**Small six-axis jointed arm: product brief**

**Who needs it, and why**
- Machine builders who put together cells for tending and small-part assembly. They buy in series and compare data sheets.
- They want an arm that picks on one side of a crowded cell and places on the other.

**Performance**
- Payload 7 kg, its centre of mass up to 80 mm ahead of the tool face and 60 mm off the tool axis
- Reach 703 mm, from the shoulder's tilting axis to the wrist centre
- Speed: the three main joints at least 200°/s, the three wrist joints at least 350°/s
- Travel: base ±150°, forearm roll ±240°, wrist tilt ±115°, tool ±360°
- Returns to a position within 0.05 mm

**Size and place**
- At most 280 mm wide with the arm straight ahead
- At most 60 kg, and liftable by hoist
- Stands on a machine bed or hangs under one, indoors; IP40

**Must fit**
- Bed: four M12 bolts on a 180 mm square; two Ø6 pins 88 mm ahead of its centre, 124 mm apart
- Tools: ISO 9409-1-31.5-4-M5
- Our existing controller cabinet, with six 200 V servo drivers and 24 V
- For the tool, on the forearm: ten wires (49 V, 0.5 A), one eight-wire Ethernet line, four air lines at 5 bar

**Safety**
- As ISO 10218-1 asks, the three main joints are halted at the ends of travel even if control fails, and a trapped person can be freed without drive power.

**Volume and cost**
- 3,000 a year
- Works cost at most €6,500 without the controller

**Maker**
- A robot builder with machining, grinding, gear cutting, welding, sheet metal, moulding, painting and electronics assembly. Foundries, forges, extruders, heat treaters and drive makers supply it.

---

**What seven kilograms ask of each joint**

The payload weighs 68.7 N. With the arm stretched level, its centre lies 703 + 82 + 80 = 865 mm from axis 2, which makes 60 N m with the side offset. I allow 26 kg of arm at a mean lever of 0.32 m, an estimate that adds 82 N m. Axis 2 must therefore hold about 142 N m before it accelerates anything.

Axis 3 sees about 55 N m on the same basis. At axes 4 and 5 the payload's lever is √(162² + 60²) = 173 mm, or 11.9 N m, and about 12.6 N m with the wrist's own weight. Axis 6 holds 68.7 × 0.06 = 4.1 N m.

**Links that give 703 mm**

The upper arm is 350 mm long. The wrist centre lies 351 mm ahead of axis 3 and 42 mm above it, so the reach is 350 + √(351² + 42²) = 703.5 mm. The 42 mm carries the hoses in the middle of axis 4 over the elbow's motor, whose flat ends 30 mm above axis 3. Axes 4, 5 and 6 meet in one point.

**Gears without backlash**

A single-stage planetary gear of 10:1 would ask about 15 N m of motor 2, six times what a 750 W motor gives. Two stages bring the ratio, but 3 arcminutes of play move a tool at 865 mm by 0.75 mm, against a target of 0.05 mm. I choose strain wave reducers with crossed roller output bearings.

| Axis | Motor | Ratio | Held | Rated / peak | Speed |
|---|---|---|---|---|---|
| 1 | 750 W | 100 | none, upright or hanging | 118 / 304 N m | 288°/s |
| 2 | 750 W | 120 | 142 N m | 178 / 459 N m | 240°/s |
| 3 | 400 W | 100 | 55 N m | 87 / 204 N m | 300°/s |
| 4 | 100 W | 75 | 12.6 N m | 16 / 50 N m | 400°/s |
| 5 | 100 W | 81 | 12.6 N m | 15 / 29 N m | 405°/s |
| 6 | 100 W | 50 | 4.1 N m | 7 / 23 N m | 600°/s |

Motor 2 gives 750/314 = 2.39 N m. Times 120 and an efficiency of 0.65 that is 186 N m, so the reducer sets the rating. Three motor sizes serve six joints, which helps the cost target. Each motor has a spring brake and an absolute encoder.

**Keeping the shoulder under 280 mm**

Motor, adapter and reducer of axis 2 are 168 mm long in line. Hung outside the cheek, beside an arm root 112 mm wide, they would use all 280 mm before any cover. So most of the motor lies inside the arm's drum and the reducer reaches into the near cheek. The shoulder then measures 254 mm over its covers. Axis 3 repeats the layout.

Each of these joints is carried on one side, by its reducer's bearing. The far side is only a cable housing with a lip seal. It comes off, so the next link can slide in sideways and the harness can be laid in.

**A free middle for axes 1 and 4**

An in-line motor under axis 1 would stand where the harness must rise. The motor moves 62 mm aside and drives a hollow reducer by a toothed belt. At the motor's peak of 7.2 N m, a pulley of 25.5 mm radius pulls about 280 N. The belt runs dry and the reducer is sealed, so the robot may hang.

Axis 4 also has a belt and a hollow reducer. Axis 5 has its motor back in the forearm and a belt to the pivot. Axis 6 is in line, since no cable passes it.

**Wires that survive the turning**

The harness hangs in a free loop in the base, rises through a plastic sleeve in axis 1, and winds in a loose spiral beside each of motors 2 and 3. At axis 4 the sleeve narrows to about 16 mm. Four 4 mm hoses make a 10 mm bundle and pass. With the wires beside them the bundle would nearly fill the bore and could hardly twist, so the wires cross in a flat cable coil good for 600° in all, and a second coil of 300° serves axis 5. Tool sockets and air outlets sit on top of the forearm.

**Stopping after a control fault**

- **Axis 1:** a lug meets a polyurethane-sleeved steel pin whose 14 mm neck bends at roughly 15 kN. Axis 2's 96 J become about 138 J at 288°/s and ask 9 mm of it; whether it gives that unbroken must be worked out.
- **Axes 2 and 3:** a steel dog on the reducer runs into polyamide pads 0.6° past the end of travel. Axis 2's pad absorbs an estimated 96 J by crushing about 5 mm.
- **Axis 4:** its 540° of travel exceeds one turn, so a fixed stop cannot work. A pin takes a loose ring round until its tooth meets a polyurethane pad.

Pins and crushed pads are renewed after such a crash. A guarded button at the rear releases the brakes from a separate 24 V supply.

**Castings, covers and small pieces**

Milled from solid, the upper arm would start as a block of about 497 × 149 × 171 mm, 34 kg of aluminium. The cost target rules that out at 3,000 a year. The links are gravity die castings in A356, hardened to T6 by a supplier and milled at the seats. Sand cores form the closed rooms, which pressure die casting could not take.

Treated as a box 108 × 88 mm with 7 mm walls, the neck sees about 7 MPa at 459 N m, and about 22 MPa at the 24 kN of an axis 2 crash. The near fork cheek, which alone carries axis 3, must be worked out before the wall is fixed.

The hollow covers carry no load. They are pressure die cast in A380 with 2.5 mm walls, over die-cut nitrile gaskets. Faces along the die's pull need draft, and the screws sit in pockets that the die can form. Motor plates are laser-cut steel with slots that tension the belts. The axis 4 shaft, the tool flange and the stop pin are turned steel. The acetal sleeves and the ABS pad are moulded.

Motors, reducers, belts, bearings, seals and sockets are bought. The cable coils, large lip seals and some reducer details are made to order, which ties us to those suppliers.

**Building it and getting back in**

Drives are built and greased on the bench. Drive 1 is lowered into the base from above, then the shoulder goes on. The harness comes soldered to its connector plate and is fed up through axis 1. Upper arm and elbow slide in from the far side, followed by their cable housings, the forearm and the wrist. The side and elbow covers then close the arm. For service they come off first, and the connector plate draws out on a spare loop of cable.

**Check against the brief**

- **Payload:** met for static torque on every axis; full-speed cycles and bearing life to be tested.
- **Reach:** met, 703.5 mm.
- **Speed:** met by the ratings, 240°/s at the slowest main joint and 400°/s at the slowest wrist joint.
- **Travel:** met, ±170°, ±270°, ±130° and ±400°.
- **Repeatability:** to be tested.
- **Width:** met, 254 mm over the shoulder covers.
- **Mass:** not shown; the design figure is 52 kg against 60, the parts must be added up and the first arm weighed. The four M10 threads are 2 mm too shallow for standard lifting eyes and only 237 mm up, so brackets that lift from above the centre of mass must be drawn.
- **Bed, tool flange, tool lines:** met: holes on 180, 88 × 124 and 31.5 mm, ten wires, four hoses. Ethernet's eight wires are there, their data rate still to be tested.
- **Controller:** the motors suit its 200 V drivers; to be tested are the encoders' serial link and the floating 24 V that the brake release needs.
- **Standing or hanging:** standing is met. The sealed reducers allow hanging too, but the free cable loop in the base then falls the other way, so that is to be tested.
- **IP40:** to be tested. The turning gap between base and shoulder is 0.5 mm, but at axes 2, 3 and 5 it is 1 mm or more, which may let the 1 mm test wire in; those must be narrowed.
- **Safety:** the stops are provided, with crash tests to come; the safe freeing of a trapped person is missed. The button frees all six brakes at once, so the arm must be supported first, or it could sink on to the person it should free. Before any arm is delivered, each main joint needs a release of its own and the wrist joints one between them, as the axis 4 cable coil has no way to spare; the freeing of a person must then be tried with 7 kg on the flange. Axis 2 or 3 can sink even when freed alone, so the arm must still be held up. Still to be worked out are the places of four buttons on the connector plate, a suppressor for each brake circuit, and the harness: with a pair each for axis 2, axis 3 and the wrist, six brake wires rise through axis 1 in place of two, and the clips and both spirals must still take the thicker bundle. The model doesn't have these separate releases yet; it still has the one button for all six brakes.
- **Volume:** the processes suit 3,000 a year.
- **Cost:** not costed; quotes and work times must first be summed against €6,500.

Some weak spots stay open. The axis 2 spiral touches the far shoulder cover and the hoses touch the elbow cover, so both need a wear test, and more room if they chafe. The service loop in the base has no hold of its own and needs a tie. Axis 5 has no crash stop, so an overrun ends with the wrist's nose against the forearm; a pad must go there. Heavy places in the base, upper arm and spacer housing may hold small voids, so the first castings are X-rayed.

design.py (build123d, millimetres) builds the pieces and their assembly, and ends with product, the parts list, where each made piece names the folder of its shop programs. Its other words: bodies: what moves as one, the first standing still; joins: how the copies of a body hold; joints: a tree, each at 0 in the pose drawn; stops: copies that meet at the end of a range; couples: gears, screws, belts and cables; followers: pushed along until they touch; order: each copy with the way it comes from, and how far; show: about six seconds of the product at work; stands: false if it is held, hung or bolted down; mounted: what a wall, door or bench holds; pushed: stays until it is moved on; yearly: how many are made in a year; spec: the ratings, loads, sizes and flows of such a product; drives: what moves each axis; tools: tool points with their payload; harnesses: wires and cables with their ends, holds and runs, cut to length; tolerances: datums, sizes and fits that matter, by piece. Part 1 of 4:

FILE: design.py
"""Six-axis industrial arm, 7 kg at 703 mm.

The arm points to -x. The gears of axes 2, 3 and 5 sit on the near side (-y), and the harness climbs the far side (+y).
Each link is built in its own frame: base and shoulder about the middle of the foot, the upper arm about axis 2,
the elbow about axis 3, forearm and wrist about the wrist centre.
"""

import math
from functools import cache
from itertools import pairwise
from typing import NamedTuple

from build123d import *


# ---------------------------------------------------------------- axes
SHOULDER_HEIGHT, ARM_LENGTH, ELBOW_OFFSET, FOREARM_LENGTH, WRIST_LENGTH = 399.1, 350, 42, 351, 82
PAYLOAD = 7  # kg
LEAN_BACK, ELBOW_DOWN = 25, 9

# ---------------------------------------------------------------- general
WALL, COVER_WALL = 7, 2.5  # castings, die-cast covers
DRAFT = math.tan(math.radians(1.5))
LEAD_IN = 0.5  # chamfer at the mouth of each seat
PLAY = 0.04  # a pilot is so much smaller than its bore
PRINT = 15  # a cored room runs so far past its opening
OVER = 6  # a skin runs so far past a face that is machined
CORE_STOCK = 1.5  # a core leaves so much on a face that is machined
GASKET, GASKET_SHEET = 0.8, 1  # squeezed, and free
MOULD_FILLET = 1.2  # in the inside corners of the mouldings
PITCH = {2.5: 0.45, 3: 0.5, 4: 0.7, 5: 0.8, 6: 1, 8: 1.25, 10: 1.5, 12: 1.75}
CLEARANCE = {2.5: 2.9, 3: 3.4, 4: 4.5, 5: 5.5, 6: 6.6, 8: 9, 12: 13.5}
HEAD = {2.5: 4.5, 3: 5.5, 4: 7, 5: 8.5, 6: 10, 8: 13, 12: 18}  # ISO 4762
SOCKET = {2.5: 2, 3: 2.5, 4: 3, 5: 4, 6: 5, 8: 6, 12: 10}
DRILL_POINT = math.tan(math.radians(20))  # height of a 140 degree point over its radius

# ---------------------------------------------------------------- outside of base and shoulder
FOOT, FOOT_HEIGHT, FOOT_CORNER, FOOT_TAPER = 210, 16, 6, 2.5  # the foot's sides fall back toward its corners
BASE_TOP, BARREL_LOW_R, BARREL_TOP_R = 214, 104.5, 117
BARREL_FLARE = [(120, 13), (107, 16.5, 8), (104, 28)]  # radius, height, fillet
BOX_HALF, BOX_BOTTOM, BOX_END, BOX_BEVEL, BOX_BLEND = 75, 12, 160.5, 14, 12
PAD_AT, PAD_SIZE, PAD_SEAT, PAD_RIM, PAD_PEAK, PAD_CORNER = (118, 162), 54, -81, 9, 17, 6
MARK_R, MARK_LOW, MARK_FACE, MARK_HOLE, MARK_HOLE_Z = 4.5, 203, -118.5, (5, 9), 218.5  # zero marks of axis 1: a grooved rib and a hole
SKIRT_R, SKIRT_FLARE, SKIRT_BOTTOM, SKIRT_TOP, SKIRT_ARCH_R = 119, 0.09, 214.5, 270, 210
SKIRT_BEVEL = (20, 6)  # along the arch, down the side
LUG_REACH, LUG_HALF, LUG_TOP = 137, 10, 235
BOSS_HEIGHT, BOSS_PITCH, BOSS_R, BOSS_FACE = 237, 30, 9, 124  # lifting bosses
CHEEK_R, CHEEK_IN, SHOULDER_SEAM = 80, 58, 102
CHEEK = [(0, SHOULDER_HEIGHT, CHEEK_R), (-88, 280, -22), (-84, 236, 12), (90, 236, 12), (96, 278, -22)]  # x, z, radius
CHEEK_EDGE = [(CHEEK_IN - OVER, 0), (93, 1.5), (SHOULDER_SEAM + OVER, 6)]  # y, inset
DECK, LEDGE, COVER_SILL = 260, 248, 256  # recess between the cheeks; seats of cable housing and covers
SHOULDER_COVER = [(0, SHOULDER_HEIGHT, 75.3), (-40, 278.5, 21), (48, 278.5, 21)]
SHOULDER_COVER_BEVEL = 0.62  # inset for each millimetre of height
SHOULDER_COVER_WAIST = [[(-85, 343, 15), (-111, 423, 15), (-77, 255, 15)], [(88, 343, 15), (86, 255, 15), (108, 423, 15)]]  # a hollow in each side of the bevel
WAIST_BEVEL = 1.05
CROWN_HEIGHT, CROWN_AT, CROWN_ACROSS_R, CROWN_UPRIGHT_R = 25, 370, 210, 900

# ---------------------------------------------------------------- outside of the arm
# A row is a section: place along the limb, low side, high side, half width, then for the low and for the high side
# the half width of its flat and the run of its bevel, and last the crown of the flanks.
RIDGE_R = 200  # rounds the flats where their drafts meet
DRUM_STEP = (0.7, 5)  # height and width of the step at a drum's far end
DRUM2_R, DRUM2_NEAR, DRUM2_FAR = 74, -57, 55
ARM_ROWS = [
    (14, -40, 71, 54, 43, 10, 42, 11, 2),
    (60, -39, 74, 54, 41, 12, 40, 11, 2),
    (76, -24, 74, 54, 38, 14, 39, 11, 2),
    (92, -17, 74, 55, 37, 15, 39, 11, 2),
    (110, -15, 74, 61, 41, 15, 44, 11, 2),
    (128, -14, 74, 77, 54, 15, 59, 11, 2),
    (148, -14, 74, 101, 77, 15, 83, 11, 2),
    (167, -15, 74, 112, 89, 15, 94, 11, 2),
    (190, -20, 74, 118, 96, 15, 98, 12, 3),
    (213, -31, 74, 120, 98, 14, 98, 12, 3),
    (236, -50, 74, 121, 98, 14, 98, 12, 3),
    (262, -61, 74, 121, 98, 14, 98, 12, 3),
    (300, -68, 74, 121, 98, 14, 98, 13, 3),
    (340, -73, 73, 121, 98, 14, 98, 14, 3),
    (ARM_LENGTH, -73, 73, 121, 98, 14, 98, 14, 3),
]
FORK_HALF, FORK_BLEND, ARM_SEAM = 70, 10, 101
FORK_GAP = [(-90, 150), (-18, 150), (-13, 200, 28), (72, 200, 42), (78, 160), (90, 160), (90, 440), (-90, 440)]  # x, z, fillet
DRUM3_R, DRUM3_NEAR, DRUM3_FAR = 63, -69, 67
ELBOW_ROWS = [
    (-188, -14, 97, 59, 47, 7, 47, 7, 4),
    (-124, -20, 110, 63, 51, 8, 49, 10, 4),
    (-76, -25, 120, 65, 52, 8, 42, 22, 4),
    (0, -30, 120, 65, 52, 8, 42, 34, 4),
    (40, -28, 120, 64, 50, 8, 42, 36, 4),
    (68, 0, 119, 62, 46, 9, 39, 34, 4),
    (86, 24, 109, 56, 40, 9, 34, 26, 4),
    (97, 42, 98, 46, 31, 9, 27, 16, 3),
]
ELBOW_FRONT, SPACER_FRONT = -124, -182
COLLAR_D, COLLAR_FRONT = 104, -183.5  # within the joint's gap; it leaves 0.5 to the forearm
LID_SLOPE, LID_AT, LID_FRONT = 18, 94, -73  # the elbow cover's seam: its fall, its height over axis 3, its front end
TOP_BOSS, TOP_BOSS_Z, TOP_HOLES_X = (-143, 42), 114, -132  # front end and half width; height; place of the two M4 holes
FOREARM_ROWS = [
    (0, -46, 46, 60, 37, 14, 37, 14, 1),
    (60, -49, 49, 60, 43, 10, 43, 10, 2),
    (120, -53, 53, 60, 46, 8, 46, 8, 3),
    (175, -57, 57, 59, 47, 7, 47, 7, 4),
]
FOREARM_BACK, FOREARM_SEAM, SLOT_HALF, SLOT_END = 167, 46, 31, 74
SLOT_BEVEL = [(SLOT_END, 34), (SLOT_END + 44, 66)]  # x, z: room for the tool at the ends of axis 5's travel
PORT_PAD, PORT_PAD_Z = (97, 152, -43, 25), 61  # x from, x to, y from, y to
WRIST_R, WRIST_HALF, NOSE_R, NOSE_END, TAIL_HALF, TAIL_END = 41, 30, 29.5, -50, 30, 42
WRIST_STEP = 0.8  # the seam round the wrist's drum
TAIL_COVER_DEPTH, TAIL_CORNER = 22, 6
GEAR_CAP_THICK, GEAR6_SEAMS, GEAR6_SEAM = 6, (6, 13), 0.6  # the seams between the rings of reducer 6
GEAR_CAP_SEAT, GEAR_CAP_RING, GEAR_CAP_SCALLOP = 3, 56, 8  # its raised ring is scalloped round the four screws
# Tool flange ISO 9409-1-31.5-4-M5: the rim stands 6 free, and the recess is 4 deep above its screws
FLANGE_D, FLANGE_RECESS, FLANGE_RECESS_DEPTH, FLANGE_CIRCLE, FLANGE_PIN = 40, 20, 7, 31.5, 5
FLANGE_PIN_AT = (0, -FLANGE_CIRCLE / 2)


# ---------------------------------------------------------------- patterns
SIDES = (-1, 1)
LEAST_DRAFT = math.tan(math.radians(0.6))


def polar(radius, angle, centre=(0, 0)):
    return centre[0] + radius * math.cos(math.radians(angle)), centre[1] + radius * math.sin(math.radians(angle))


def bolt_circle(diameter, count, start=0, centre=(0, 0)):
    return [polar(diameter / 2, start + 360 * k / count, centre) for k in range(count)]


def four(u, v, centre=(0, 0)):
    return [(centre[0] + a * u, centre[1] + b * v) for a, b in ((1, 1), (-1, 1), (-1, -1), (1, -1))]


class Bolts(NamedTuple):
    """A set of screws and the holes that they take."""
    way: str  # from the tapped face toward the heads
    level: float  # of the tapped face
    spots: list  # the other two coordinates, in the order x, y, z
    d: float
    length: float
    grip: float = 0  # thickness under the head
    through: float = 0  # thickness of the tapped wall, if the holes pass it
    standard: str = "ISO4762"

    def at(self, height):
        return self.level + (height if self.way[0] == "+" else -height)

    @property
    def thread(self):
        return self.through or self.length - self.grip + 2 * PITCH[self.d]

    @property
    def drilled(self):
        return self.thread + 2 * PITCH[self.d]


BUTTON, SUNK, GRUB = "ISO7380", "ISO10642", "ISO4026"
TICK_WIDTH = 2


class Tick(NamedTuple):
    """A zero mark: a notch in a face, from that radius out over the edge. An axis stands at zero when its two are in line."""
    way: str
    level: float
    radius: float
    angle: float
    depth: float
    centre: tuple = (0, 0)
    length: float = 4

    @property
    def ends(self):
        return [polar(radius, self.angle, self.centre) for radius in (self.radius, self.radius + self.length)]

    at = Bolts.at


# ---------------------------------------------------------------- motors and reducers
class Motor(NamedTuple):
    """AC servo motor with brake and encoder: the flange is z = 0, and the shaft points to +z."""
    watts: int
    frame: float
    corners: float
    pilot: float
    circle: float
    screw: float
    flange: float
    stator: float
    brake: float
    encoder: float
    shaft: float
    shaft_length: float
    key: tuple  # width, length (DIN 6885)
    end_screw: float
    washer: tuple  # diameter, thickness
    plug: str
    grams: tuple  # stator, rotor, brake, encoder


class Reducer(NamedTuple):
    """Strain wave unit with crossed roller output bearing: the flange's seat is z = 0, and the output looks to +z."""
    flange: float
    thick: float
    circle: float
    angles: tuple
    screw: float
    body: float
    height: float  # of the output face
    output: float
    output_circle: float
    output_count: int
    output_screw: float
    output_thick: float
    teeth: float  # pitch circle of the flexspline
    spigot: float
    depth: float  # of the spigot
    proud: float = 3.5  # the output stands so far out of the body

    def flange_spots(self, centre=(0, 0)):
        return [polar(self.circle / 2, angle, centre) for angle in self.angles]

    def output_spots(self, centre=(0, 0)):
        return bolt_circle(self.output_circle, self.output_count, 180 / self.output_count, centre)

    def output_pin(self, centre=(0, 0)):
        """The dowel that clocks the link on the output."""
        return [polar(self.output_circle / 2, 0, centre)]

    def flange_pin(self):
        """The dowel that passes the adapter, and clocks reducer, adapter and link."""
        return [polar(self.circle / 2, 255)]

    def retaining_screws(self):
        """They pass the adapter from the motor's side, and make one unit of motor and reducer."""
        return Bolts("-Z", 0, bolt_circle(self.circle, 4, 15), 4, 12, 5.5)


class HollowInput(NamedTuple):
    bore: float
    shaft: float
    end: float  # diameter of the input end
    level: float  # of the input end
    circle: float
    screw: float


LARGE = Motor(750, 80, 104, 70, 90, 5, 8, 56, 28, 20, 14, 30, (5, 16), 5, (20, 2), "Mini-Fit 2x3", (1700, 550, 520, 130))
MEDIUM = Motor(400, 60, 80, 50, 70, 4, 7, 54, 26, 18, 14, 25, (5, 16), 5, (20, 2), "Micro-Fit 2x3", (930, 290, 290, 90))
SMALL = Motor(100, 40, 54, 30, 46, 3, 5, 46, 22, 14, 8, 16, (2, 8), 3, (12, 1), "Micro-Fit 2x3", (340, 90, 130, 40))
SHAFT_SHOULDER, MOTOR_PILOT_HEIGHT, HUB_OVERHANG = 4, 2.5, 0.5
KEY_STAND = 0.4  # a key stands this share of its height out of the shaft
ENCODER_PLUG, ETHERNET_PLUG = "JST PH 5", "JST GH 10"
COIL4_PLUGS, COIL5_PLUGS = ("Micro-Fit 2x5", "DF13 2x15"), ("Micro-Fit 2x4", ENCODER_PLUG)
PLUGS = {  # width, thickness, depth
    "Mini-Fit 2x3": (13.8, 9.6, 9), "Micro-Fit 2x3": (9.9, 6.9, 6), "Micro-Fit 2x4": (12.9, 6.9, 6), "Micro-Fit 2x5": (15.9, 6.9, 6),
    "JST PH 5": (11.8, 4.5, 4.5), "DF13 2x15": (20.4, 4.45, 2.8), "JST GH 10": (13.8, 4.2, 3),
}
CUP32 = Reducer(138, 24, 125, tuple(range(0, 360, 30)), 5, 110, 54, 80, 55, 8, 8, 18, 81, 104, 3)
CUP25 = Reducer(107, 18, 96, tuple(range(0, 360, 30)), 5, 82, 44, 62, 42, 8, 6, 15, 63, 80, 2)
CUP14 = Reducer(60, 20, 53, (55, 125, 235, 305), 3, 46, 22, 36, 13, 6, 3, 10, 35, 44, 12, 2)
FLAT17 = Reducer(70, 5, 64, (55, 78, 102, 125, 235, 258, 282, 305), 3, 56, 14, 44, 34, 8, 3, 6, 43, 50, 1, 2)
HOLLOW32 = Reducer(147, 11, 132, tuple(range(15, 360, 30)), 5, 115, 25, 97, 72, 12, 5, 20, 81, 115, 32.5)
HOLLOW20 = Reducer(95, 8, 84, tuple(range(15, 360, 30)), 3, 74, 19, 62, 50, 8, 4, 15, 51, 74, 25.5)
INPUT32, INPUT20 = HollowInput(36, 44, 54, -39.5, 45, 4), HollowInput(21, 26, 34, -31.5, 27.5, 3)
# Motors 2, 3 and 6 close the grease rooms of their reducers: their flanges are set on anaerobic flange sealant
O_RINGS = {CUP32: (108, 2), CUP25: (83, 1.5), CUP14: (45, 1)}  # bore, cord
O_RING_SQUEEZED = 0.8  # share of its cord
BEARING_BORE, BEARING_D, BEARING_WIDTH = 40, 52, 7
SEAL_PRESS, LIP_PRELOAD = 0.3, 0.8  # a seal's rubber rim in its bore; its lip
RING_SEAL_WIDTH, RING_SEAL_HEIGHT, RING_SEAL_LIP = 4, 6, (3.2, 2.2)  # the lip's edges lie so far inside the rim
CLAMP_RING, CLAMP_RING_RIM = 3, 1  # steel ring under the heads of an output's screws: thickness, and width beside a head
SEGMENT_END, SEGMENT_CORNER, SEGMENT_PLAY, OVERTRAVEL = 6, 0.5, 0.5, 0.6  # metal beyond a dog's last screw; its corners; gap to the reducer; degrees
STOP_LUG_CORNER, STOP_LUG_PLAY, STOP_PAD_CORNER, STOP_PAD_HEEL = 3, 1, 1.5, 5  # a pad's screw stands so far from the lug
PIN_D, PIN_LENGTH, LONG_PIN, SPOT_FACE = 4, 12, 24, 16
SHALLOW_PIN = PIN_LENGTH / 2 + 0.2  # depth of a dowel's hole in a thin wall
HARD_PIN_D, HARD_PIN_LENGTH, HARD_PIN_PRESS = 6, 16, 0.012  # ISO 8734, m6
HARD_PIN_DEPTH, LONG_PIN_DEPTH = HARD_PIN_LENGTH / 2 + 0.2, 8
SLIP_PIN_HOLE = 4.05  # reamed, in a piece that slips on over dowels which are tight in its mate
LONG_PIN_HOLE = 4.3  # the reducer's spigot alone centres an adapter, so the dowel passes it with play
DOG_PIN_HOLE = 6.1  # reamed; a dog slips on over its pins, which are tight in the reducer

# ---------------------------------------------------------------- cable holders
CLIP_BAND, CLIP_WALL, CLIP_TAB = 12, 2, 1.6
TRUNK_CLIP, HOSE_GRIP = 15, 9.4  # a little under their bundles
HOSE_CLIP = 14  # it only guides the hoses, which turn in it
STANDOFF_FLATS, STANDOFF_STUD, STANDOFF_THREAD = 8, 8, 10  # M5
DRUM_LUG, DRUM_LUG_THICK = 13, 14  # cast inside a drum's far end, for a standoff or an earth screw


def clip_screw(way, level, at):
    return Bolts(way, level, [at], 5, 8, CLIP_TAB)


def standoff_stud(level, radius, angle):
    return Bolts("+Y", level, [polar(radius, angle)], 5, STANDOFF_STUD)


def earth_screw(way, level, at):
    return Bolts(way, level, [at], 4, 8, 1, 0, BUTTON)


def on_ring(holes):
    """An output's screws, with the clamp ring under their heads."""
    return holes._replace(grip=holes.grip + CLAMP_RING)


def motor_screws(motor, way, level, length, centre=(0, 0), through=0):
    return Bolts(way, level, bolt_circle(motor.circle, 4, 45, centre), motor.screw, length, motor.flange, through)


class Dog(NamedTuple):
    """A curved steel block on a reducer's flange, under some of its screws, with a hardened dowel between each two."""
    gear: Reducer
    middle: float  # angle
    count: int
    height: float
    grip: float  # under the sunk heads

    @property
    def pitch(self):
        return 360 / len(self.gear.angles)

    @property
    def span(self):
        return self.pitch * (self.count - 1) + math.degrees(4 * SEGMENT_END / self.gear.circle)

    def row(self, count, middle):
        return [polar(self.gear.circle / 2, middle + self.pitch * (k - (count - 1) / 2)) for k in range(count)]

    def spots(self, middle=0):
        return self.row(self.count, middle)

    def pins(self, middle=0):
        return self.row(self.count - 1, middle)


class Stop(NamedTuple):
    """A lug that is cast in the cheek, with a polyamide crush pad on each flank. They fill the arc that the dog leaves free.

    A pad springs back from the drive's peak torque; it yields at about 75 MPa in a run at full speed, and is then renewed.
    """
    dog: Dog
    travel: tuple
    centre: tuple
    floor: float  # of the reducer's room in the cheek
    height: float
    pad: tuple  # width, length

    @property
    def gear(self):
        return self.dog.gear

    @property
    def room(self):
        return self.gear.flange + 3

    @property
    def bore(self):
        """Inside the lug."""
        return self.gear.body + 2 * STOP_LUG_PLAY

    @property
    def top(self):
        return self.floor + self.height

    @property
    def middle(self):
        return self.dog.middle + sum(self.travel) / 2 + 180

    @property
    def span(self):
        return 360 - (self.travel[1] - self.travel[0]) - 2 * OVERTRAVEL - self.dog.span

    def off_flank(self, side, radius, distance):
        """The spot on that radius which stands so far in front of one of the lug's flanks."""
        return polar(radius, self.middle + side * (self.span / 2 - math.degrees(math.asin((self.pad[1] - distance) / radius))), self.centre)

    def screws(self, outside):
        """They pass the cheek from outside, into the pads."""
        radius = math.hypot((self.gear.body + self.pad[0]) / 2 + SEGMENT_PLAY, self.pad[1] - STOP_PAD_HEEL)
        return Bolts("-Y", self.floor, [self.off_flank(side, radius, STOP_PAD_HEEL) for side in SIDES], 4, 20, self.floor - outside)


def flange_screws(holes, dog, length):
    """A reducer's screws: those beside its dog, and the longer ones that hold the dog too."""
    plain = [at for angle, at in zip(dog.gear.angles, holes.spots) if abs(angle - dog.middle) > dog.span / 2]
    return holes._replace(spots=plain), holes._replace(spots=dog.spots(dog.middle), length=length, grip=holes.grip + dog.grip)


# ---------------------------------------------------------------- belts
class Toothing(NamedTuple):
    """The section of an HTD belt, and the rim of its pulleys."""
    pitch: float
    width: float
    back: float  # outside the cords
    land: float  # inside them
    tooth: tuple  # half of one: along the belt, depth
    groove: tuple  # width, depth
    face: float  # between the flanges
    flange: tuple  # thickness, rise

    @property
    def pulley_width(self):
        return self.face + 2 * self.flange[0]

    def radius(self, teeth):
        return teeth * self.pitch / (2 * math.pi)


class Belt(NamedTuple):
    toothing: Toothing
    teeth: int
    driven: int  # teeth of the reducer's pulley
    driving: int  # and of the motor's

    @property
    def span(self):
        free = self.toothing.pitch * (self.teeth - (self.driven + self.driving) / 2)
        return (free + math.sqrt(free**2 - 8 * self.toothing.radius(self.driven - self.driving) ** 2)) / 4


HTD3 = Toothing(3, 6, 0.8, 0.38, ((0.35, 1.1), (0.7, 0.8), (0.9, 0)), (2, 1.3), 7, (0.8, 1.8))
HTD5 = Toothing(5, 15, 1.2, 0.57, ((0.6, 1.9), (1.2, 1.4), (1.5, 0)), (3.3, 2.2), 17, (1, 2))
BELT1, BELT4, BELT5 = Belt(HTD5, 61, 40, 32), Belt(HTD3, 73, 48, 32), Belt(HTD3, 94, 24, 24)
BELT_PLANE, BELT1_PLANE = 16, 23  # ahead of a small motor's flange, and of motor 1's
SLOT_TRAVEL = 3  # of a motor's plate

# ---------------------------------------------------------------- travel from the upright zero pose; positive is forward and down
TRAVEL = {1: (-170, 170), 2: (-100, 135), 3: (-200, 70), 4: (-270, 270), 5: (-130, 130), 6: (-400, 400)}

# ---------------------------------------------------------------- base
FLOOR_SEAT, FLOOR_WASHER = 14, (13, 20, 2)
FLOOR_SEAT_D, FLOOR_SEATS = 70, four(97, 111)  # the bolts' seats run out at the foot's sides
FLOOR_BOLTS = Bolts("+Z", 0, four(90, 90), 12, 35, FLOOR_SEAT + FLOOR_WASHER[2])
MARK_GROOVE = Tick("+Z", BASE_TOP, -MARK_FACE - 0.5, -90, 6)
GUIDE_PINS, GUIDE_PIN_D, GUIDE_PIN_DEPTH = [(-88, 62 * side) for side in SIDES], 6, 10
HATCH_D, HATCH_RECESS, HATCH_DEPTH, SHEET = 164, 188, 5, 2
HATCH_SCREWS = Bolts("-Z", HATCH_DEPTH, bolt_circle(177, 6), 4, 8, SHEET, 0, BUTTON)
PLATE_THICK, PLATE_RIM, PLATE_RIM_DEPTH = 4, 12, 14
PLATE_SCREWS = Bolts("+X", BOX_END, [(69 * side, z) for side in SIDES for z in (36, 86, 110, 190)[::side]], 4, 12, PLATE_THICK)
PAD_SCREW = Bolts("-Y", PAD_SEAT, [PAD_AT], 6, 25, PAD_PEAK, -PAD_SEAT - BOX_HALF + WALL, SUNK)
# The shoulder's lug meets only the sleeve on the pin of axis 1, and the lifting bosses pass over it.
# The pin's neck stands free in its bore and bends in a crash, after which pin and sleeve are renewed.
STOP1_AT, STOP1_D, STOP1_NECK, STOP1_TIP = (132.5, 0), 28, 14, 12
STOP1_FOOT, STOP1_SHANK, BUFFER_D, BUFFER_HEIGHT = 155, 35, 22, 11
STOP1_BOSS, STOP1_BOSS_LOW, STOP1_CORE, STOP1_RIB = 44, 150, 22, (10, 186)  # the rib across the box: thickness and lower edge
STOP1_SCREW = Bolts("+X", STOP1_AT[0] + STOP1_BOSS / 2, [(0, 172)], 6, 8, -PLAY / 2, 9, GRUB)
CASE_D, CASE_PLAY, CASE_SEAT = 220, 0.15, 180  # pilot and ledge for the axis 1 gear housing
BASE_ROOM = [(HATCH_D / 2, -PRINT), (HATCH_D / 2, 17), (98, 18, 5), (105, 140, 10), (94, 158, 5), (94, CASE_SEAT + 2), (CASE_D / 2 - 2, CASE_SEAT + 2), (CASE_D / 2 - 2, BASE_TOP + PRINT)]
CASE_SCREWS = Bolts("+Z", CASE_SEAT, [polar(102, angle) for angle in range(60, 301, 30)], 6, 25, 12)


class Socket(NamedTuple):
    """A round panel socket with a square flange."""
    at: tuple
    shell: float
    height: float
    flange: float
    holes: float
    screw: float
    back: float
    collar: float = 0  # diameter of the step on its flange


SOCKET_FLANGE = 2
POWER_SOCKET = Socket((38, 165), 36, 20, 46, 36, 3, 14)
SIGNAL_SOCKET = Socket((42, 121), 14, 16, 24, 18, 3, 12)  # the three shells differ, so that no floor cable fits another's socket
USER_SOCKET = Socket((4, 120), 18, 16, 28, 21, 3, 12)
TOOL_SOCKET = Socket((135, -28), 12, 20, 22, 16, 2.5, 17, 16)
ETHERNET_AT, BUTTON_AT, PANEL_THREAD, PANEL_PITCH, PANEL_DEPTH = (-25, 136), (-52, 140), 16, 1.5, 16
AIR_INLETS, AIR_INLET_THREAD, R_EIGHTH = four(9.5, 9.5, (42, 85)), (14, 1), 9.7  # bulkhead fittings with R1/8 ports
BUTTON_GUARD, BUTTON_PLUNGER = (24, 17, 14), (13, 9)  # diameter, bore and height of the guard; the plunger ends 5 below its rim
HOSE_D = 4
PLATE_FACE = BOX_END + PLATE_THICK
SOCKET_SCREWS = Bolts("+X", PLATE_FACE, [p for s in (POWER_SOCKET, SIGNAL_SOCKET, USER_SOCKET) for p in four(s.holes / 2, s.holes / 2, s.at)], 3, 6, SOCKET_FLANGE, PLATE_THICK)
PLATE_EARTH = Bolts("-X", BOX_END, [(-32, 175)], 4, 5, 1, PLATE_THICK, BUTTON)
SUPPRESSOR_SCREW, SUPPRESSOR_SIZE, SUPPRESSOR_LUG = Bolts("-X", BOX_END, [(-50, 184)], 3, 6, 2, PLATE_THICK), (20, 14, 12), 4
PLATE_STANDOFF_SCREW, PLATE_STANDOFF = Bolts("+X", BOX_END, [(-46, 92)], 5, 12, PLATE_THICK), 30  # its clip takes the harness's pull off the solder cups
PLATE_CLIP_SCREW = clip_screw("-X", BOX_END - PLATE_STANDOFF, PLATE_STANDOFF_SCREW.spots[0])

# ---------------------------------------------------------------- axis 1
GEAR1_SEAT = CASE_SEAT + CASE_SCREWS.grip
GEAR1_OUTPUT, GEAR1_INPUT = GEAR1_SEAT + HOLLOW32.height, GEAR1_SEAT + INPUT32.level
# A dry belt drives the reducer, which is greased and sealed: 12.8 m/s at top speed, and 283 N at the motor's peak.
MOTOR1_AT, MOTOR1_FACE, MOTOR1_PLATE, CASE_FLOOR, CASE_STEP = (BELT1.span, 0), 126, 5, 135, 19  # the plate lies in a step behind the sleeve
BELT1_ROOM, BELT1_ROOM_TOP, BELT1_ROOM_END = 72, 175, 102  # it is open below and to the rear
PULLEY1_HUB = 30
GEAR1_SCREWS = Bolts("+Z", GEAR1_SEAT, HOLLOW32.flange_spots(), 5, 20, HOLLOW32.thick)
OUTPUT1_HOLES = Bolts("+Z", GEAR1_OUTPUT, HOLLOW32.output_spots(), 5, 25, 12)
PULLEY1_SCREWS = Bolts("-Z", GEAR1_INPUT, bolt_circle(INPUT32.circle, 6), 4, 12, 7)
PULLEY1_GRUB = Bolts("-X", -PULLEY1_HUB / 2, [(0, 9)], 6, 8, 0, 9, GRUB)  # in the motor's frame, opposite the key
MOTOR1_SCREWS = motor_screws(LARGE, "-Z", MOTOR1_FACE, 12, MOTOR1_AT, MOTOR1_PLATE)
PLATE1_SCREWS = Bolts("-Z", MOTOR1_FACE + MOTOR1_PLATE, four(20, 49, MOTOR1_AT), 6, 16, MOTOR1_PLATE)
CASE_ISLAND = [(0, 0, 85), (82, -49, 11), (100, -36, 12), (100, 36, 12), (82, 49, 11)]  # what stays as cast under the gear housing's flange
SLEEVE1_D, SLEEVE1_BORE, SLEEVE1_TOP, SLEEVE1_FLANGE = 34, 30, 222, 54
SLEEVE1_MOUTH = 1.5  # chamfer of its bore, which clears the fillet under the flange
SLEEVE_SCREWS = Bolts("+Z", CASE_FLOOR, bolt_circle(46, 3, 60), 3, 8, 3, 0, BUTTON)
BASE_CLIP_SCREW = clip_screw("-Z", MOTOR1_FACE, (0, 68))
EARTH_SCREW = earth_screw("-Z", PLATE1_SCREWS.level, (26, 63))

# ---------------------------------------------------------------- shoulder
LIFTING_HOLES = [Bolts(way, side * BOSS_FACE, [(x * BOSS_PITCH / 2, BOSS_HEIGHT) for x in SIDES], 10, 12) for side, way in zip(SIDES, ("-Y", "+Y"))]
WELL_D, WELL_SEAT, WELL_HOLE, TROUGH, TROUGH_FLOOR = 86, 83, 50, (-14, 27, 20, 96), 237  # the harness's way out of axis 1
SKIRT_ROOM = (62, 110, 38)  # inner and outer radius, and how near the middle it comes in x
TOP_COVER, TOP_COVER_CORNER = (-52, 52, -52, CHEEK_IN - 0.5), 10  # it is sunk in the arch
TOP_COVER_SCREWS = Bolts("+Z", DECK, four(44, 34), 4, 8, SHEET, 0, BUTTON)
CHEEK_POCKET, CHEEK_POCKET_FLOOR = [(-47, 334, 10), (-40, 279, 11), (48, 279, 11), (51, 336, 10), (0, SHOULDER_HEIGHT, -70)], -66
SHOULDER_COVER_SPOTS = [(0, 469), (-62.5, 430), (-65, 356), (-56.5, 287), (64, 287), (67.5, 356), (62.5, 430)]
SHOULDER_COVER_SCREWS = [Bolts(way, side * SHOULDER_SEAM, SHOULDER_COVER_SPOTS, 4, 10, 3 + GASKET) for side, way in zip(SIDES, ("-Y", "+Y"))]
DUCT2_POCKET, DUCT2_OPENING = [(0, SHOULDER_HEIGHT, 65), (-43, 272, 7), (51, 272, 7)], 126
DUCT2_LEAN = 12  # its screws lean outward, so that a straight driver passes the arch
DUCT2_ROWS = [Pos(0, y, LEDGE) * Rot(-DUCT2_LEAN, 0, 0) for y in (70, 89)]
DUCT2_SCREWS = Bolts("+Z", 0.5, [(-30, 0), (38, 0)], 5, 25, 15.5)
DUCT2_FOOT = (-87, 92)  # its seam runs down the arch to the bevel
DUCT2_PINS = [(-36, 254), (42, 254)]
CLIP1_SCREW = clip_screw("+Z", TROUGH_FLOOR, (16, 50))
SHOULDER_EARTH = earth_screw("+Y", 78, (22, 290))
CLIP2_SCREW = clip_screw("+Y", 96.5, (-3, 302))

# ---------------------------------------------------------------- axis 2
AXIS2 = (0, SHOULDER_HEIGHT)
MOTOR2_FACE, ADAPTER2_THICK, PILOT_DEPTH = -28, 10, 2
SEAT_PLAY = 0.12  # in the milled seats of drives 2 and 3; each reducer's own bearing gives the axis
GEAR2_SEAT = MOTOR2_FACE - ADAPTER2_THICK
GEAR2_OUTPUT = GEAR2_SEAT - CUP32.height
DOG2 = Dog(CUP32, 60, 3, 27, 20)
STOP2 = Stop(DOG2, TRAVEL[2], AXIS2, GEAR2_OUTPUT + PILOT_DEPTH, 22, (11, 20))  # the arm's 96 J shorten a pad by 5 mm, at 24 kN and 100 MPa on the lug at most
STOP2_BUTTRESS = (40, polar(72, STOP2.middle, AXIS2))  # diameter and place; it backs the lug
GEAR2_HOLES = Bolts("-Y", MOTOR2_FACE, CUP32.flange_spots(), 5, 45, ADAPTER2_THICK + CUP32.thick)
GEAR2_SCREWS, DOG2_SCREWS = flange_screws(GEAR2_HOLES, DOG2, 65)
STOP2_SCREWS = STOP2.screws(-SHOULDER_SEAM)
OUTPUT2_HOLES = Bolts("-Y", GEAR2_OUTPUT, CUP32.output_spots(AXIS2), 8, 25, SHOULDER_SEAM + GEAR2_OUTPUT)
MOTOR2_SCREWS = motor_screws(LARGE, "+Y", MOTOR2_FACE, 14, through=ADAPTER2_THICK - CUP32.depth)
LEDGE2, LUGS2_R, STANDOFF2_AT, STANDOFF2 = 48, 50, 75, 30  # inside the drum's far end
STANDOFF2_STUD, ARM_EARTH = standoff_stud(LEDGE2, LUGS2_R, STANDOFF2_AT), earth_screw("+Y", LEDGE2, polar(LUGS2_R, 135))
DRUM2_CLIP_SCREW = clip_screw("+Y", LEDGE2 + STANDOFF2, STANDOFF2_STUD.spots[0])

# ---------------------------------------------------------------- upper arm
DRUM2_ROOM = [(67, DRUM2_NEAR - PRINT), (67, MOTOR2_FACE - 2), (55, MOTOR2_FACE - 2), (55, -10, 3), (66, -2, 5), (66, 32, 5), (57, 38), (57, 50), (68, 50), (68, FORK_HALF + PRINT)]
DRUM2_RINGS = (-8, 36)  # where the drum's two solid ends begin
NECK_ROOM = (55, 40, 200)  # half width, z from, z to
ROOT_WINDOW, ROOT_WINDOW_REACH = (12, 50, 150, 191), 89
FORK_POCKET_END = [(-16, 266, 31), (-64, 178, -62), (14, 180, 13), (48, 180, 13)]
BOARD_POCKET = [(52, 277, 10), (-39, 277, 10), (-18, 258, 27), *FORK_POCKET_END[1:]]
DUCT3_POCKET, DUCT3_OPENING = [(0, ARM_LENGTH, 59), *FORK_POCKET_END], 106
ARM_COVER_SPOTS = [(0, 414), (-61.5, 367), (-56, 284), (-20, 212), (5, 160), (61, 160), (65, 212), (65, 284), (61.5, 367)]
ARM_COVER_SCREWS = [Bolts(way, side * ARM_SEAM, ARM_COVER_SPOTS, 4, 10, 3 + GASKET) for side, way in zip(SIDES, ("-Y", "+Y"))]
DUCT3_SCREWS = Bolts("+Y", FORK_HALF, [(2, 184), (3, 172), (59, 172), (60, 184)], 5, 14, 5)  # spot-faced into the pocket's floor
DUCT3_PINS = [(3, 150), (60, 150)]
ARM_HOLES = Bolts("+X", 74, [(0, 130), (0, 160)], 5, 6.4)  # M5, 8 deep, for the user's equipment
TIE_BAR_AT, TIE_BAR_D = (7, 166), 9  # cast across the neck, for the harness
CLIP3_SCREW = clip_screw("+Y", 94.5, (8, 262))
BOARD_AT, BOARD_SIZE, BOARD_THICK, BOARD_LEVEL, BOARD_HOLES = (16, 259), (80, 50), 1.6, -82, (36, 21)
BOARD_SCREWS = Bolts("-Y", BOARD_LEVEL, four(*BOARD_HOLES, BOARD_AT), 3, 6, BOARD_THICK)
BATTERY_AT, BATTERY_SIZE, BATTERY_EARS = (25, 215), (52, 30, 15), 60
BATTERY_SCREWS = Bolts("-Y", -79, [(BATTERY_AT[0] + side * BATTERY_EARS / 2, BATTERY_AT[1]) for side in SIDES], 3, 6, 2)

# ---------------------------------------------------------------- axis 3
AXIS3 = (0, ARM_LENGTH)
MOTOR3_FACE, ADAPTER3_THICK = -37, 10
GEAR3_SEAT = MOTOR3_FACE - ADAPTER3_THICK
GEAR3_OUTPUT = GEAR3_SEAT - CUP25.height
DOG3 = Dog(CUP25, 165, 2, 23, 17)
STOP3 = Stop(DOG3, TRAVEL[3], AXIS3, GEAR3_OUTPUT + PILOT_DEPTH, 15, (9, 12))  # 37 J: 3.4 mm, at 14 kN
GEAR3_HOLES = Bolts("-Y", MOTOR3_FACE, CUP25.flange_spots(), 5, 40, ADAPTER3_THICK + CUP25.thick)
GEAR3_SCREWS, DOG3_SCREWS = flange_screws(GEAR3_HOLES, DOG3, 55)
STOP3_SCREWS = STOP3.screws(-ARM_SEAM)
OUTPUT3_HOLES = Bolts("-Y", GEAR3_OUTPUT, CUP25.output_spots(AXIS3), 6, 25, ARM_SEAM + GEAR3_OUTPUT)
MOTOR3_SCREWS = motor_screws(MEDIUM, "+Y", MOTOR3_FACE, 14, through=ADAPTER3_THICK - CUP25.depth)
LEDGE3, LUGS3_R, STANDOFF3_AT, STANDOFF3 = 60, 46, 300, 15
STANDOFF3_STUD, ELBOW_EARTH = standoff_stud(LEDGE3, LUGS3_R, STANDOFF3_AT), earth_screw("+Y", LEDGE3, polar(LUGS3_R, 50))
DRUM3_CLIP_SCREW = clip_screw("+Y", LEDGE3 + STANDOFF3, STANDOFF3_STUD.spots[0])

# ---------------------------------------------------------------- elbow and axis 4
AXIS4 = (0, ELBOW_OFFSET)
DRUM3_ROOM = [(51.5, DRUM3_NEAR - PRINT), (51.5, MOTOR3_FACE - 2), (41.5, MOTOR3_FACE - 2), (41.5, -21, 3), (55, -16, 5), (55, 46, 4), (46, 50), (46, 62), (57, 62), (57, DRUM3_FAR + PRINT)]
DRUM3_MOUTH = (111, -64)  # diameter and floor: room for the dog
DRUM3_RINGS = (-19, 49)  # where the drum's two solid ends begin
ELBOW_WALL, ELBOW_ROOM = 6, (ELBOW_FRONT + 14, 95)
LID_OPENING, LID_RIM_DEPTH = (-68, 40, -36.5, 36.5), 16
LID_SCREWS = Bolts("+Z", 0, [(x, side * y) for side in SIDES for x, y in ((-54, 40.5), (14, 51.5), (86, 46))[::side]], 4, 10, 3 + GASKET)
GEAR4_OUTPUT, GEAR4_INPUT = ELBOW_FRONT - HOLLOW20.height, ELBOW_FRONT - INPUT20.level
GEAR4_SCREWS = Bolts("-X", ELBOW_FRONT, HOLLOW20.flange_spots(AXIS4), 3, 16, HOLLOW20.thick)
OUTPUT4_SCREWS = Bolts("-X", GEAR4_OUTPUT, HOLLOW20.output_spots(AXIS4), 4, 12, 6)
MOTOR4_AT, MOTOR4_FACE, MOTOR_PLATE = (0, ELBOW_OFFSET + BELT4.span), -66, 3
PULLEY4_SCREWS = Bolts("+X", GEAR4_INPUT, bolt_circle(INPUT20.circle, 6, 0, AXIS4), 3, 20, 15)
MOTOR4_SCREWS = motor_screws(SMALL, "+X", MOTOR4_FACE, 8, MOTOR4_AT, MOTOR_PLATE)
PLATE4_SCREWS = Bolts("+X", MOTOR4_FACE - MOTOR_PLATE, [(32 * side, 82) for side in SIDES], 4, 10, MOTOR_PLATE)
COIL4_WINDOW = (-22, 28, 91, 102)  # in the elbow's front wall
CLIP4_SCREW = clip_screw("+Z", ELBOW_OFFSET - HOSE_CLIP / 2 - CLIP_WALL, (58, -16))
CLIP4_RIB = (37, 92), (-21, -11), (20, CLIP4_SCREW.level)
SPACER_WALL, SPACER_BACK_ROOM, SPACER_FRONT_ROOM, SPACER_WINDOW = (-163, -168), 100, 98, (-26, 26, 76, 91)
SPACER_BORE, SPACER_COLLAR = 44, -162  # the shaft runs free in the wall: the reducer's crossed rollers alone carry the forearm
SPACER_SCREWS = Bolts("-X", ELBOW_FRONT, four(44, 43, AXIS4), 5, 20, 12)
SPACER_PINS = [(55 * side, ELBOW_OFFSET) for side in SIDES]
TOP_HOLES = Bolts("+Z", TOP_BOSS_Z, [(TOP_HOLES_X, 35 * side) for side in SIDES], 4, 6.6)  # M4, 8 deep
SHAFT_END, SHAFT_BORE, SHAFT_FLANGE, BEARING_SHOULDER = FOREARM_BACK - PILOT_DEPTH - FOREARM_LENGTH, 19, 73, 42.5
SHAFT_D, SHAFT_FLANGE_THICK, SHAFT_POCKET = 40, 10.5, 7.5  # the screw heads are sunk, so that the stop ring passes over them
# Lost-motion stop: a pin in the shaft's flange takes the loose ring round by its tooth, until that meets a polyurethane pad on one of two lugs in the spacer housing.
# The loaded forearm's 7.7 J squeeze a pad by a third, at 3.5 kN; the axis then stands at 277 degrees, inside the cable coil's 300.
STOP_RING_D, STOP_RING_BORE, STOP_RING_THICK, STOP_RING_TOOTH = 54, 40.3, 8, (10, 48)  # the tooth's width and reach
DRIVER4_R, STOP4_AT = 31, TRAVEL[4][1] + 1
DRIVER4_SEAT = HARD_PIN_D - 0.01  # reamed under size, so that every pin is tight
STOP_RING_SWING = STOP4_AT - 180 + math.degrees(math.asin((STOP_RING_TOOTH[0] + HARD_PIN_D) / 2 / DRIVER4_R))
STOP4_PAD, STOP4_LUG = (11, 13, 10), 8  # a pad's width, length and height; its lug's thickness
STOP4_TURNS = [side * STOP_RING_SWING - 90 for side in SIDES]  # where the tooth points when it meets a pad
STOP4_SPOTS = [polar((STOP_RING_TOOTH[0] + STOP4_PAD[1]) / 2, turn + 90 * side, polar(STOP_RING_TOOTH[1] - STOP4_PAD[0] / 2, turn, AXIS4)) for side, turn in zip(SIDES, STOP4_TURNS)]
STOP4_SCREWS = Bolts("+X", SPACER_WALL[0], STOP4_SPOTS, 3, 14, STOP4_PAD[2], SPACER_WALL[0] - SPACER_WALL[1])
SLEEVE4_D, SLEEVE4_BORE, SLEEVE4_END, SLEEVE4_FLANGE = 20.2, 17.4, -72, (30, 2)
COIL4_D, COIL4_ROTOR, COIL4_THICK, COIL4_SOCKETS, COIL4_OUTLETS = 96, 82, 13, (43, 16), (12, -31)  # flexible cable unit; its sockets by radius and angle, clear of the shaft's flange
COIL4_SCREWS = Bolts("-X", SPACER_WALL[1], bolt_circle(89, 4, 0, AXIS4)[::2] + [polar(44.5, 270, AXIS4)], 3, 12, 7, SPACER_WALL[0] - SPACER_WALL[1])

# ---------------------------------------------------------------- forearm and axis 5
FOREARM_ROOM = [(79, 35, 4), (79, -32, 4), (100, -45, 6), (156, -48, 6), (156, 47, 6), (88, 45, 6)]  # x, z, fillet
FOREARM_SCREWS = Bolts("-X", FOREARM_BACK - PILOT_DEPTH, bolt_circle(30, 8, 22.5), 4, 16, 8)
ACCESS_D, COIL4_OUTLET_WINDOW, COIL4_KEY_CORNER, COIL4_KEY_PLAY = 39, (-26, 26, -37, -25), 3, 0.3  # the window is milled with the shaft's pilot
FOREARM_PIN = [(15, 0)]
FOREARM_COVER_SPOTS = [(-23, 26), (-23, -26), (76, -43), (159, -50), (159, 50), (76, 43)]
FOREARM_COVER_SCREWS = [Bolts(way, side * FOREARM_SEAM, FOREARM_COVER_SPOTS, 3, 8, 2.5 + GASKET) for side, way in zip(SIDES, ("-Y", "+Y"))]
CHEEK_HOLE_D, CHEEK_HOLE_AT = 2.5, FOREARM_COVER_SPOTS[2]  # this screw's core hole passes the far cheek
TOOL_SOCKET_SCREWS = Bolts("+Z", PORT_PAD_Z, four(TOOL_SOCKET.holes / 2, TOOL_SOCKET.holes / 2, TOOL_SOCKET.at), 2.5, 8, SOCKET_FLANGE)
TOOL_ETHERNET_AT, ETHERNET_CAP = (109, -26), (22, 8)
AIR_OUTLETS, AIR_OUTLET_THREAD = four(7, 7, (126, 8)), (10, 1)  # bulkhead fittings with M5 ports
GEAR5_SEAT = -25
GEAR5_OUTPUT = GEAR5_SEAT - FLAT17.height
GEAR5_RECESS = [(73, -34), (58, -37.5), (FLAT17.output, GEAR5_OUTPUT), (20, -FOREARM_SEAM)]  # diameter, floor
GEAR5_SCREWS = Bolts("-Y", GEAR5_SEAT, FLAT17.flange_spots(), 3, 12, FLAT17.thick)
OUTPUT5_SCREWS = Bolts("-Y", GEAR5_OUTPUT, FLAT17.output_spots(), 3, 8, 3.5)
BELT5_FALL, MOTOR5_FACE = 6, -35
MOTOR5_AT = polar(BELT5.span, -BELT5_FALL)
MOTOR5_SCREWS = motor_screws(SMALL, "+Y", MOTOR5_FACE, 8, MOTOR5_AT, MOTOR_PLATE)
PLATE5_SCREWS = Bolts("-Y", MOTOR5_FACE, [(88, 24), (136, -38)], 4, 10, MOTOR_PLATE)
PLATE5_LUGS, PLATE5_SEAT = [[(88, 24, 5.5), (76, 27, 6)], [(136, -38, 5.5), (136, -49, 6)]], 20  # both are spot-faced
FOREARM_EARTH = earth_screw("+Y", SLOT_HALF, (149, 20))
BELT_POCKET = (44, 70, -34, 34)
DUCT5_SCREWS = Bolts("+Y", SLOT_HALF, [(82, 33), (122, -43), (161, -41), (161, 41)], 4, 16, 9)
DUCT5_PINS = [(81, 21), (162, -22)]
DUCT5_WINDOW, DUCT5_POCKET, DUCT5_FLOOR = (90, 154, -37, 42), [(0, 0, 29.5), (96, -24, 4), (96, 22, 4)], 39
COIL5_D, COIL5_THICK, COIL5_TAB, COIL5_SOCKETS = 56, 11, (42, 25), 10  # flexible cable unit
COIL5_SCREWS = Bolts("+Y", DUCT5_FLOOR, [(32, 20 * side) for side in SIDES], 3, 12, 7)

# ---------------------------------------------------------------- wrist and axis 6
WRIST_ROOM, MOTOR6_FACE, TRUNNION_BORE, TRUNNION_END = (-21, 25, -21, 21), -30, 32, 38
MOTOR6_SEAT = (48, 3)  # diameter and width of the cut that faces the motor's seat
TRUNNION_D = BEARING_BORE - 0.12  # the retaining compound sets with the cable housing pinned on, so that both bearings are in line

HUB_KEY_AT, HUB_KEY = (15.5, 0), (4, 8)  # the notch that turns the cable coil
MOTOR6_SCREWS = motor_screws(SMALL, "+X", MOTOR6_FACE, 10)
GEAR6_OUTPUT = NOSE_END - CUP14.height
GEAR6_SCREWS = Bolts("-X", NOSE_END, CUP14.flange_spots(), 3, 30, CUP14.thick + GEAR_CAP_SEAT)
FLANGE_SCREWS = Bolts("-X", GEAR6_OUTPUT, CUP14.output_spots(), 3, 8, WRIST_LENGTH + GEAR6_OUTPUT - FLANGE_RECESS_DEPTH)
FLANGE_DOWELS = bolt_circle(28, 2)  # they clock the flange and carry the torque: 0.8 kN each at the drive's peak
FLANGE_VENT = 3  # their holes run out at the face, for a punch
TOOL_HOLES = Bolts("-X", -WRIST_LENGTH, bolt_circle(FLANGE_CIRCLE, 4, 45), 5, 8, through=WRIST_LENGTH + GEAR6_OUTPUT)
TAIL_SCREWS = Bolts("+X", TAIL_END, four(15, 25.5), 3, 8, 3)
WRIST_EARTH = earth_screw("+X", TAIL_END, (0, -24))._replace(d=3)

# ---------------------------------------------------------------- zero marks of axes 2 to 6: on the link that carries the axis, and on the one that turns
TICKS = {
    2: (Tick("+Y", -CHEEK_IN, DRUM2_R + 1, 0, 3, AXIS2, 8), Tick("-Y", DRUM2_NEAR, DRUM2_R, 0, 4)),
    3: (Tick("+Y", -FORK_HALF, DRUM3_R + 1, -20, 2, AXIS3, 11), Tick("-Y", DRUM3_NEAR, DRUM3_R - 0.5, -20, 4)),
    4: (Tick("-X", SPACER_FRONT, 56, 90, 4, AXIS4, 5), Tick("+X", FOREARM_BACK, 56, 90, 4)),
    5: (Tick("+Y", -SLOT_HALF, WRIST_R + 1, 90, 2, length=6), Tick("-Y", -WRIST_HALF, WRIST_R - 1.5, 90, 4)),
    6: (Tick("+Z", GEAR_CAP_THICK, FLANGE_D / 2, 90, 1, length=5), Tick("+Z", TOOL_HOLES.through, FLANGE_D / 2 - 0.2, 90, 5)),
}

# ---------------------------------------------------------------- where the links stand
BASE = Pos(0, 0, FLOOR_BOLTS.length - FLOOR_BOLTS.grip)  # the mounting face; z = 0 is at the tips of the bolts, in the bed that carries the robot
ARM = BASE * Pos(0, 0, SHOULDER_HEIGHT) * Rot(0, LEAN_BACK, 0)
ELBOW = ARM * Pos(0, 0, ARM_LENGTH) * Rot(0, -ELBOW_DOWN, 0)
WRIST = ELBOW * Pos(-FOREARM_LENGTH, 0, ELBOW_OFFSET)
LID = Pos(0, 0, LID_AT) * Rot(0, LID_SLOPE, 0)  # the elbow cover's seam, in the elbow's frame


# ================================================================ shapes that the pieces are built from
WAY = {"+X": Vector(1, 0, 0), "-X": Vector(-1, 0, 0), "+Y": Vector(0, 1, 0), "-Y": Vector(0, -1, 0), "+Z": Vector(0, 0, 1), "-Z": Vector(0, 0, -1)}
FAR = 600  # beyond every piece


def spot(axis, level, u=0, v=0):
    """The point at that level along the axis; u and v are the other two coordinates, in the order x, y, z."""
    return Vector({"X": (level, u, v), "Y": (u, level, v), "Z": (u, v, level)}[axis[-1]])


def arcs_round(circles, inset=0):
    """The arcs (start, middle, end) of a belt that runs anticlockwise round circles (u, v, radius); a negative radius is a hollow."""
    circles = [(u, v, r - inset) for u, v, r in circles]
    normals = [math.degrees(math.atan2(b[1] - a[1], b[0] - a[0]) - math.acos((a[2] - b[2]) / math.dist(a[:2], b[:2]))) for a, b in pairwise(circles + circles[:1])]
    arcs = []
    for k, (u, v, r) in enumerate(circles):
        sweep = (normals[k] - normals[k - 1]) % math.copysign(360, r)
        arcs.append([polar(r, normals[k - 1] + sweep * share, (u, v)) for share in (0, 0.5, 1)])
    return arcs


def arcs_at(corners):
    """The same for a polygon of corners (u, v) or (u, v, fillet); a sharp corner gives one point."""
    arcs = []
    for k, corner in enumerate(corners):
        if len(corner) == 2:
            arcs.append([corner])
            continue
        here = Vector(corner[:2])
        back, ahead = ((Vector(other[:2]) - here).normalized() for other in (corners[k - 1], corners[(k + 1) % len(corners)]))
        half = math.acos(back.dot(ahead)) / 2
        run, rise = corner[2] / math.tan(half), corner[2] / math.sin(half) - corner[2]
        arcs.append([(p.X, p.Y) for p in (here + back * run, here + (back + ahead).normalized() * rise, here + ahead * run)])
    return arcs


def outline(arcs, place):
    """The closed wire of these arcs and the lines between them; place(u, v) gives each point in space."""
    arcs = [[place(*point) for point in arc] for arc in arcs]
    edges = []
    for arc, following in pairwise(arcs + arcs[:1]):
        if len(arc) == 3:
            edges.append(Edge.make_three_point_arc(*arc))
        edges.append(Edge.make_line(arc[-1], following[0]))
    return Wire(edges)


def oblong(u0, u1, v0, v1, radius):
    """The corner circles of a rounded rectangle."""
    return [(u1 - radius, v1 - radius, radius), (u0 + radius, v1 - radius, radius), (u0 + radius, v0 + radius, radius), (u1 - radius, v0 + radius, radius)]


def slab(axis, circles, *levels):
    """The outline round the circles, drawn along the axis through levels; (level, inset) gives draft and bevels."""
    levels = [level if isinstance(level, tuple) else (level, 0) for level in levels]
    wires = [outline(arcs_round(circles, inset), lambda u, v: spot(axis, level, u, v)) for level, inset in levels]
    if len({inset for _, inset in levels}) == 1:
        return Solid.extrude(Face(wires[0]), spot(axis, levels[-1][0] - levels[0][0]))
    return Solid.make_loft(wires, ruled=True)


def prism(axis, corners, start, end):
    return Solid.extrude(Face(outline(arcs_at(corners), lambda u, v: spot(axis, start, u, v))), spot(axis, end - start))


def revolved(axis, corners, centre=(0, 0)):
    """The closed profile of corners (radius, level) or (radius, level, fillet), turned about the axis."""
    profile = outline(arcs_at(corners), lambda r, level: spot(axis, level, centre[0] + r, centre[1]))
    return Solid.revolve(Face(profile), 360, Axis(spot(axis, 0, *centre), spot(axis, 1)))


def turned(axis, corners, centre=(0, 0)):
    """The same, solid down to the axis."""
    return revolved(axis, [(0, corners[0][1]), *corners, (0, corners[-1][1])], centre)


def rod(axis, diameter, start, end, centre=(0, 0)):
    return turned(axis, [(diameter / 2, start), (diameter / 2, end)], centre)


def post(axis, diameter, top, root, centre=(0, 0), draft=DRAFT):
    """A cast boss, of that diameter at its top and wider at its root."""
    return turned(axis, [(diameter / 2, top), (diameter / 2 + draft * abs(top - root), root)], centre)


def seat(axis, diameter, mouth, floor, centre=(0, 0), edge=LEAD_IN):
    """A bore with a lead-in at its mouth."""
    r = diameter / 2
    return turned(axis, [(r + edge, mouth), (r, mouth + math.copysign(edge, floor - mouth)), (r, floor)], centre)


def block(x=(-FAR, FAR), y=(-FAR, FAR), z=(-FAR, FAR)):
    return Solid.make_box(*(abs(b - a) for a, b in (x, y, z)), Plane(origin=(min(x), min(y), min(z))))


def roof(way, level, pull, slope=LEAST_DRAFT):
    """All that lies beyond a face which looks that way, and falls with draft to both sides of the parting."""
    edge = next(axis for axis in "XYZ" if axis not in (way[1], pull))
    out, along = WAY[way], WAY["+" + pull]
    ridge = spot(way, level) - WAY["+" + edge] * FAR
    corners = [ridge, ridge + (along - out * slope) * FAR, ridge + (along + out) * FAR, ridge + (out - along) * FAR, ridge - (along + out * slope) * FAR]
    return Solid.extrude(Face(Wire.make_polygon(corners)), WAY["+" + edge] * 2 * FAR)


def stand(way, level, centre=(0, 0), turn=0):
    """The place of a piece that is built along z: z points that way, and x is turned from the first of the other axes toward the second."""
    return Location(Plane(spot(way, level, *centre), x_dir=spot(way, 0, *polar(1, turn)), z_dir=WAY[way]))


def tapped(bolts):
    """The threaded holes of a set of screws, with the drill's run-out where they are blind."""
    r, core = bolts.d / 2, (bolts.d - PITCH[bolts.d]) / 2
    steps = [(r, 0.5), (r, -bolts.thread)]
    if not bolts.through:
        steps += [(core, -bolts.thread), (core, -bolts.drilled), (0.05, -bolts.drilled - core * DRILL_POINT)]
    return [turned(bolts.way, [(radius, bolts.at(height)) for radius, height in steps], at) for at in bolts.spots]


def cleared(bolts, sunk=0):
    """Their clearance holes, under counterbores that are so deep."""
    r, head = CLEARANCE[bolts.d] / 2, HEAD[bolts.d] / 2 + 0.5
    steps = [(r, -1), (r, bolts.grip), (head, bolts.grip), (head, bolts.grip + sunk)] if sunk else [(r, -1), (r, bolts.grip + 1)]
    return [turned(bolts.way, [(radius, bolts.at(height)) for radius, height in steps], at) for at in bolts.spots]


def pin_holes(way, level, spots, d=PIN_D, depth=PIN_LENGTH / 2 + 1):
    return [rod(way, d, level, level - depth * WAY[way].dot(Vector(1, 1, 1)), at) for at in spots]


def notch(tick):
    return slab(tick.way, [(*end, TICK_WIDTH / 2) for end in tick.ends], tick.at(0.5), tick.at(-tick.depth))


def even(rows, step):
    """Rows at even steps, on curves that pass through the given ones and never overshoot them."""
    rates = [[(q - p) / (b[0] - a[0]) for p, q in zip(a, b)] for a, b in pairwise(rows)]
    slopes = [rates[0], *([2 * p * q / (p + q) if p * q > 0 else 0 for p, q in zip(a, b)] for a, b in pairwise(rates)), rates[-1]]
    length = rows[-1][0] - rows[0][0]
    count, out = round(length / step), []
    for i in range(count + 1):
        place = rows[0][0] + length * i / count
        k = max(j for j in range(len(rows) - 1) if rows[j][0] <= place)
        h = rows[k + 1][0] - rows[k][0]
        t = (place - rows[k][0]) / h
        weights = (1 + 2 * t) * (1 - t) ** 2, t * t * (3 - 2 * t), t * (1 - t) ** 2 * h, t * t * (t - 1) * h
        out.append([sum(w * v for w, v in zip(weights, values)) for values in zip(rows[k], rows[k + 1], slopes[k], slopes[k + 1])])
    return out


def half_section(row, fillet):
    """The corners (across, y, fillet) on the +y side of a row's section: two flats, two bevels and a crowned flank."""
    _, low, high, half, low_flat, low_run, high_flat, high_run, crown = row
    flank = (high - high_run - low - low_run) / 2
    return [
        (low + DRAFT * low_flat, low_flat, fillet),
        (low + low_run, half - crown, fillet),
        (low + low_run + flank, half + crown / 2, flank**2 / (2.25 * crown)),
        (high - high_run, half - crown, fillet),
        (high - DRAFT * high_flat, high_flat, fillet),
    ]


def thinned(rows, wall):
    """The rows of the room that a wall leaves inside."""
    out = []
    for k, (place, low, high, half, low_flat, low_run, high_flat, high_run, crown) in enumerate(rows):
        a, b = rows[max(k - 1, 0)], rows[min(k + 1, len(rows) - 1)]
        at_low, at_high, at_side = (wall * math.hypot(1, (b[i] - a[i]) / (b[0] - a[0])) for i in (1, 2, 3))
        out.append((place, low + at_low, high - at_high, half - at_side, low_flat - 0.7 * at_side, low_run - 0.25 * wall, high_flat - 0.7 * at_side, high_run - 0.25 * wall, crown))
    return out


def limb(axis, rows, wall=0, fillet=5, step=10, round_end=None):
    """A smooth link through rows along X or Z, or with a wall the room in it. round_end: the row (0 or -1) that closes in half a turn about Y."""
    rows = thinned(even(rows, step), wall)

    def wire(row, corners):
        return outline(arcs_at(corners), lambda across, y: Vector(across, y, row[0]) if axis == "Z" else Vector(row[0], y, across))

    sections = []
    for row in rows:
        side = half_section(row, fillet)
        sections.append(wire(row, [(row[1], 0, RIDGE_R), *side, (row[2], 0, RIDGE_R), *((a, -y, r) for a, y, r in reversed(side))]))
    body = Solid.make_loft(sections)
    if round_end is None:
        return body
    centre = spot(axis, rows[round_end][0])
    half = Face(sections[round_end]).split(Plane(centre, z_dir=(-1, 0, 0) if axis == "Z" else (0, 0, -1)))
    return body.fuse(Solid.revolve(half, 180, Axis(centre, (0, 1, 0))), tol=1e-3)
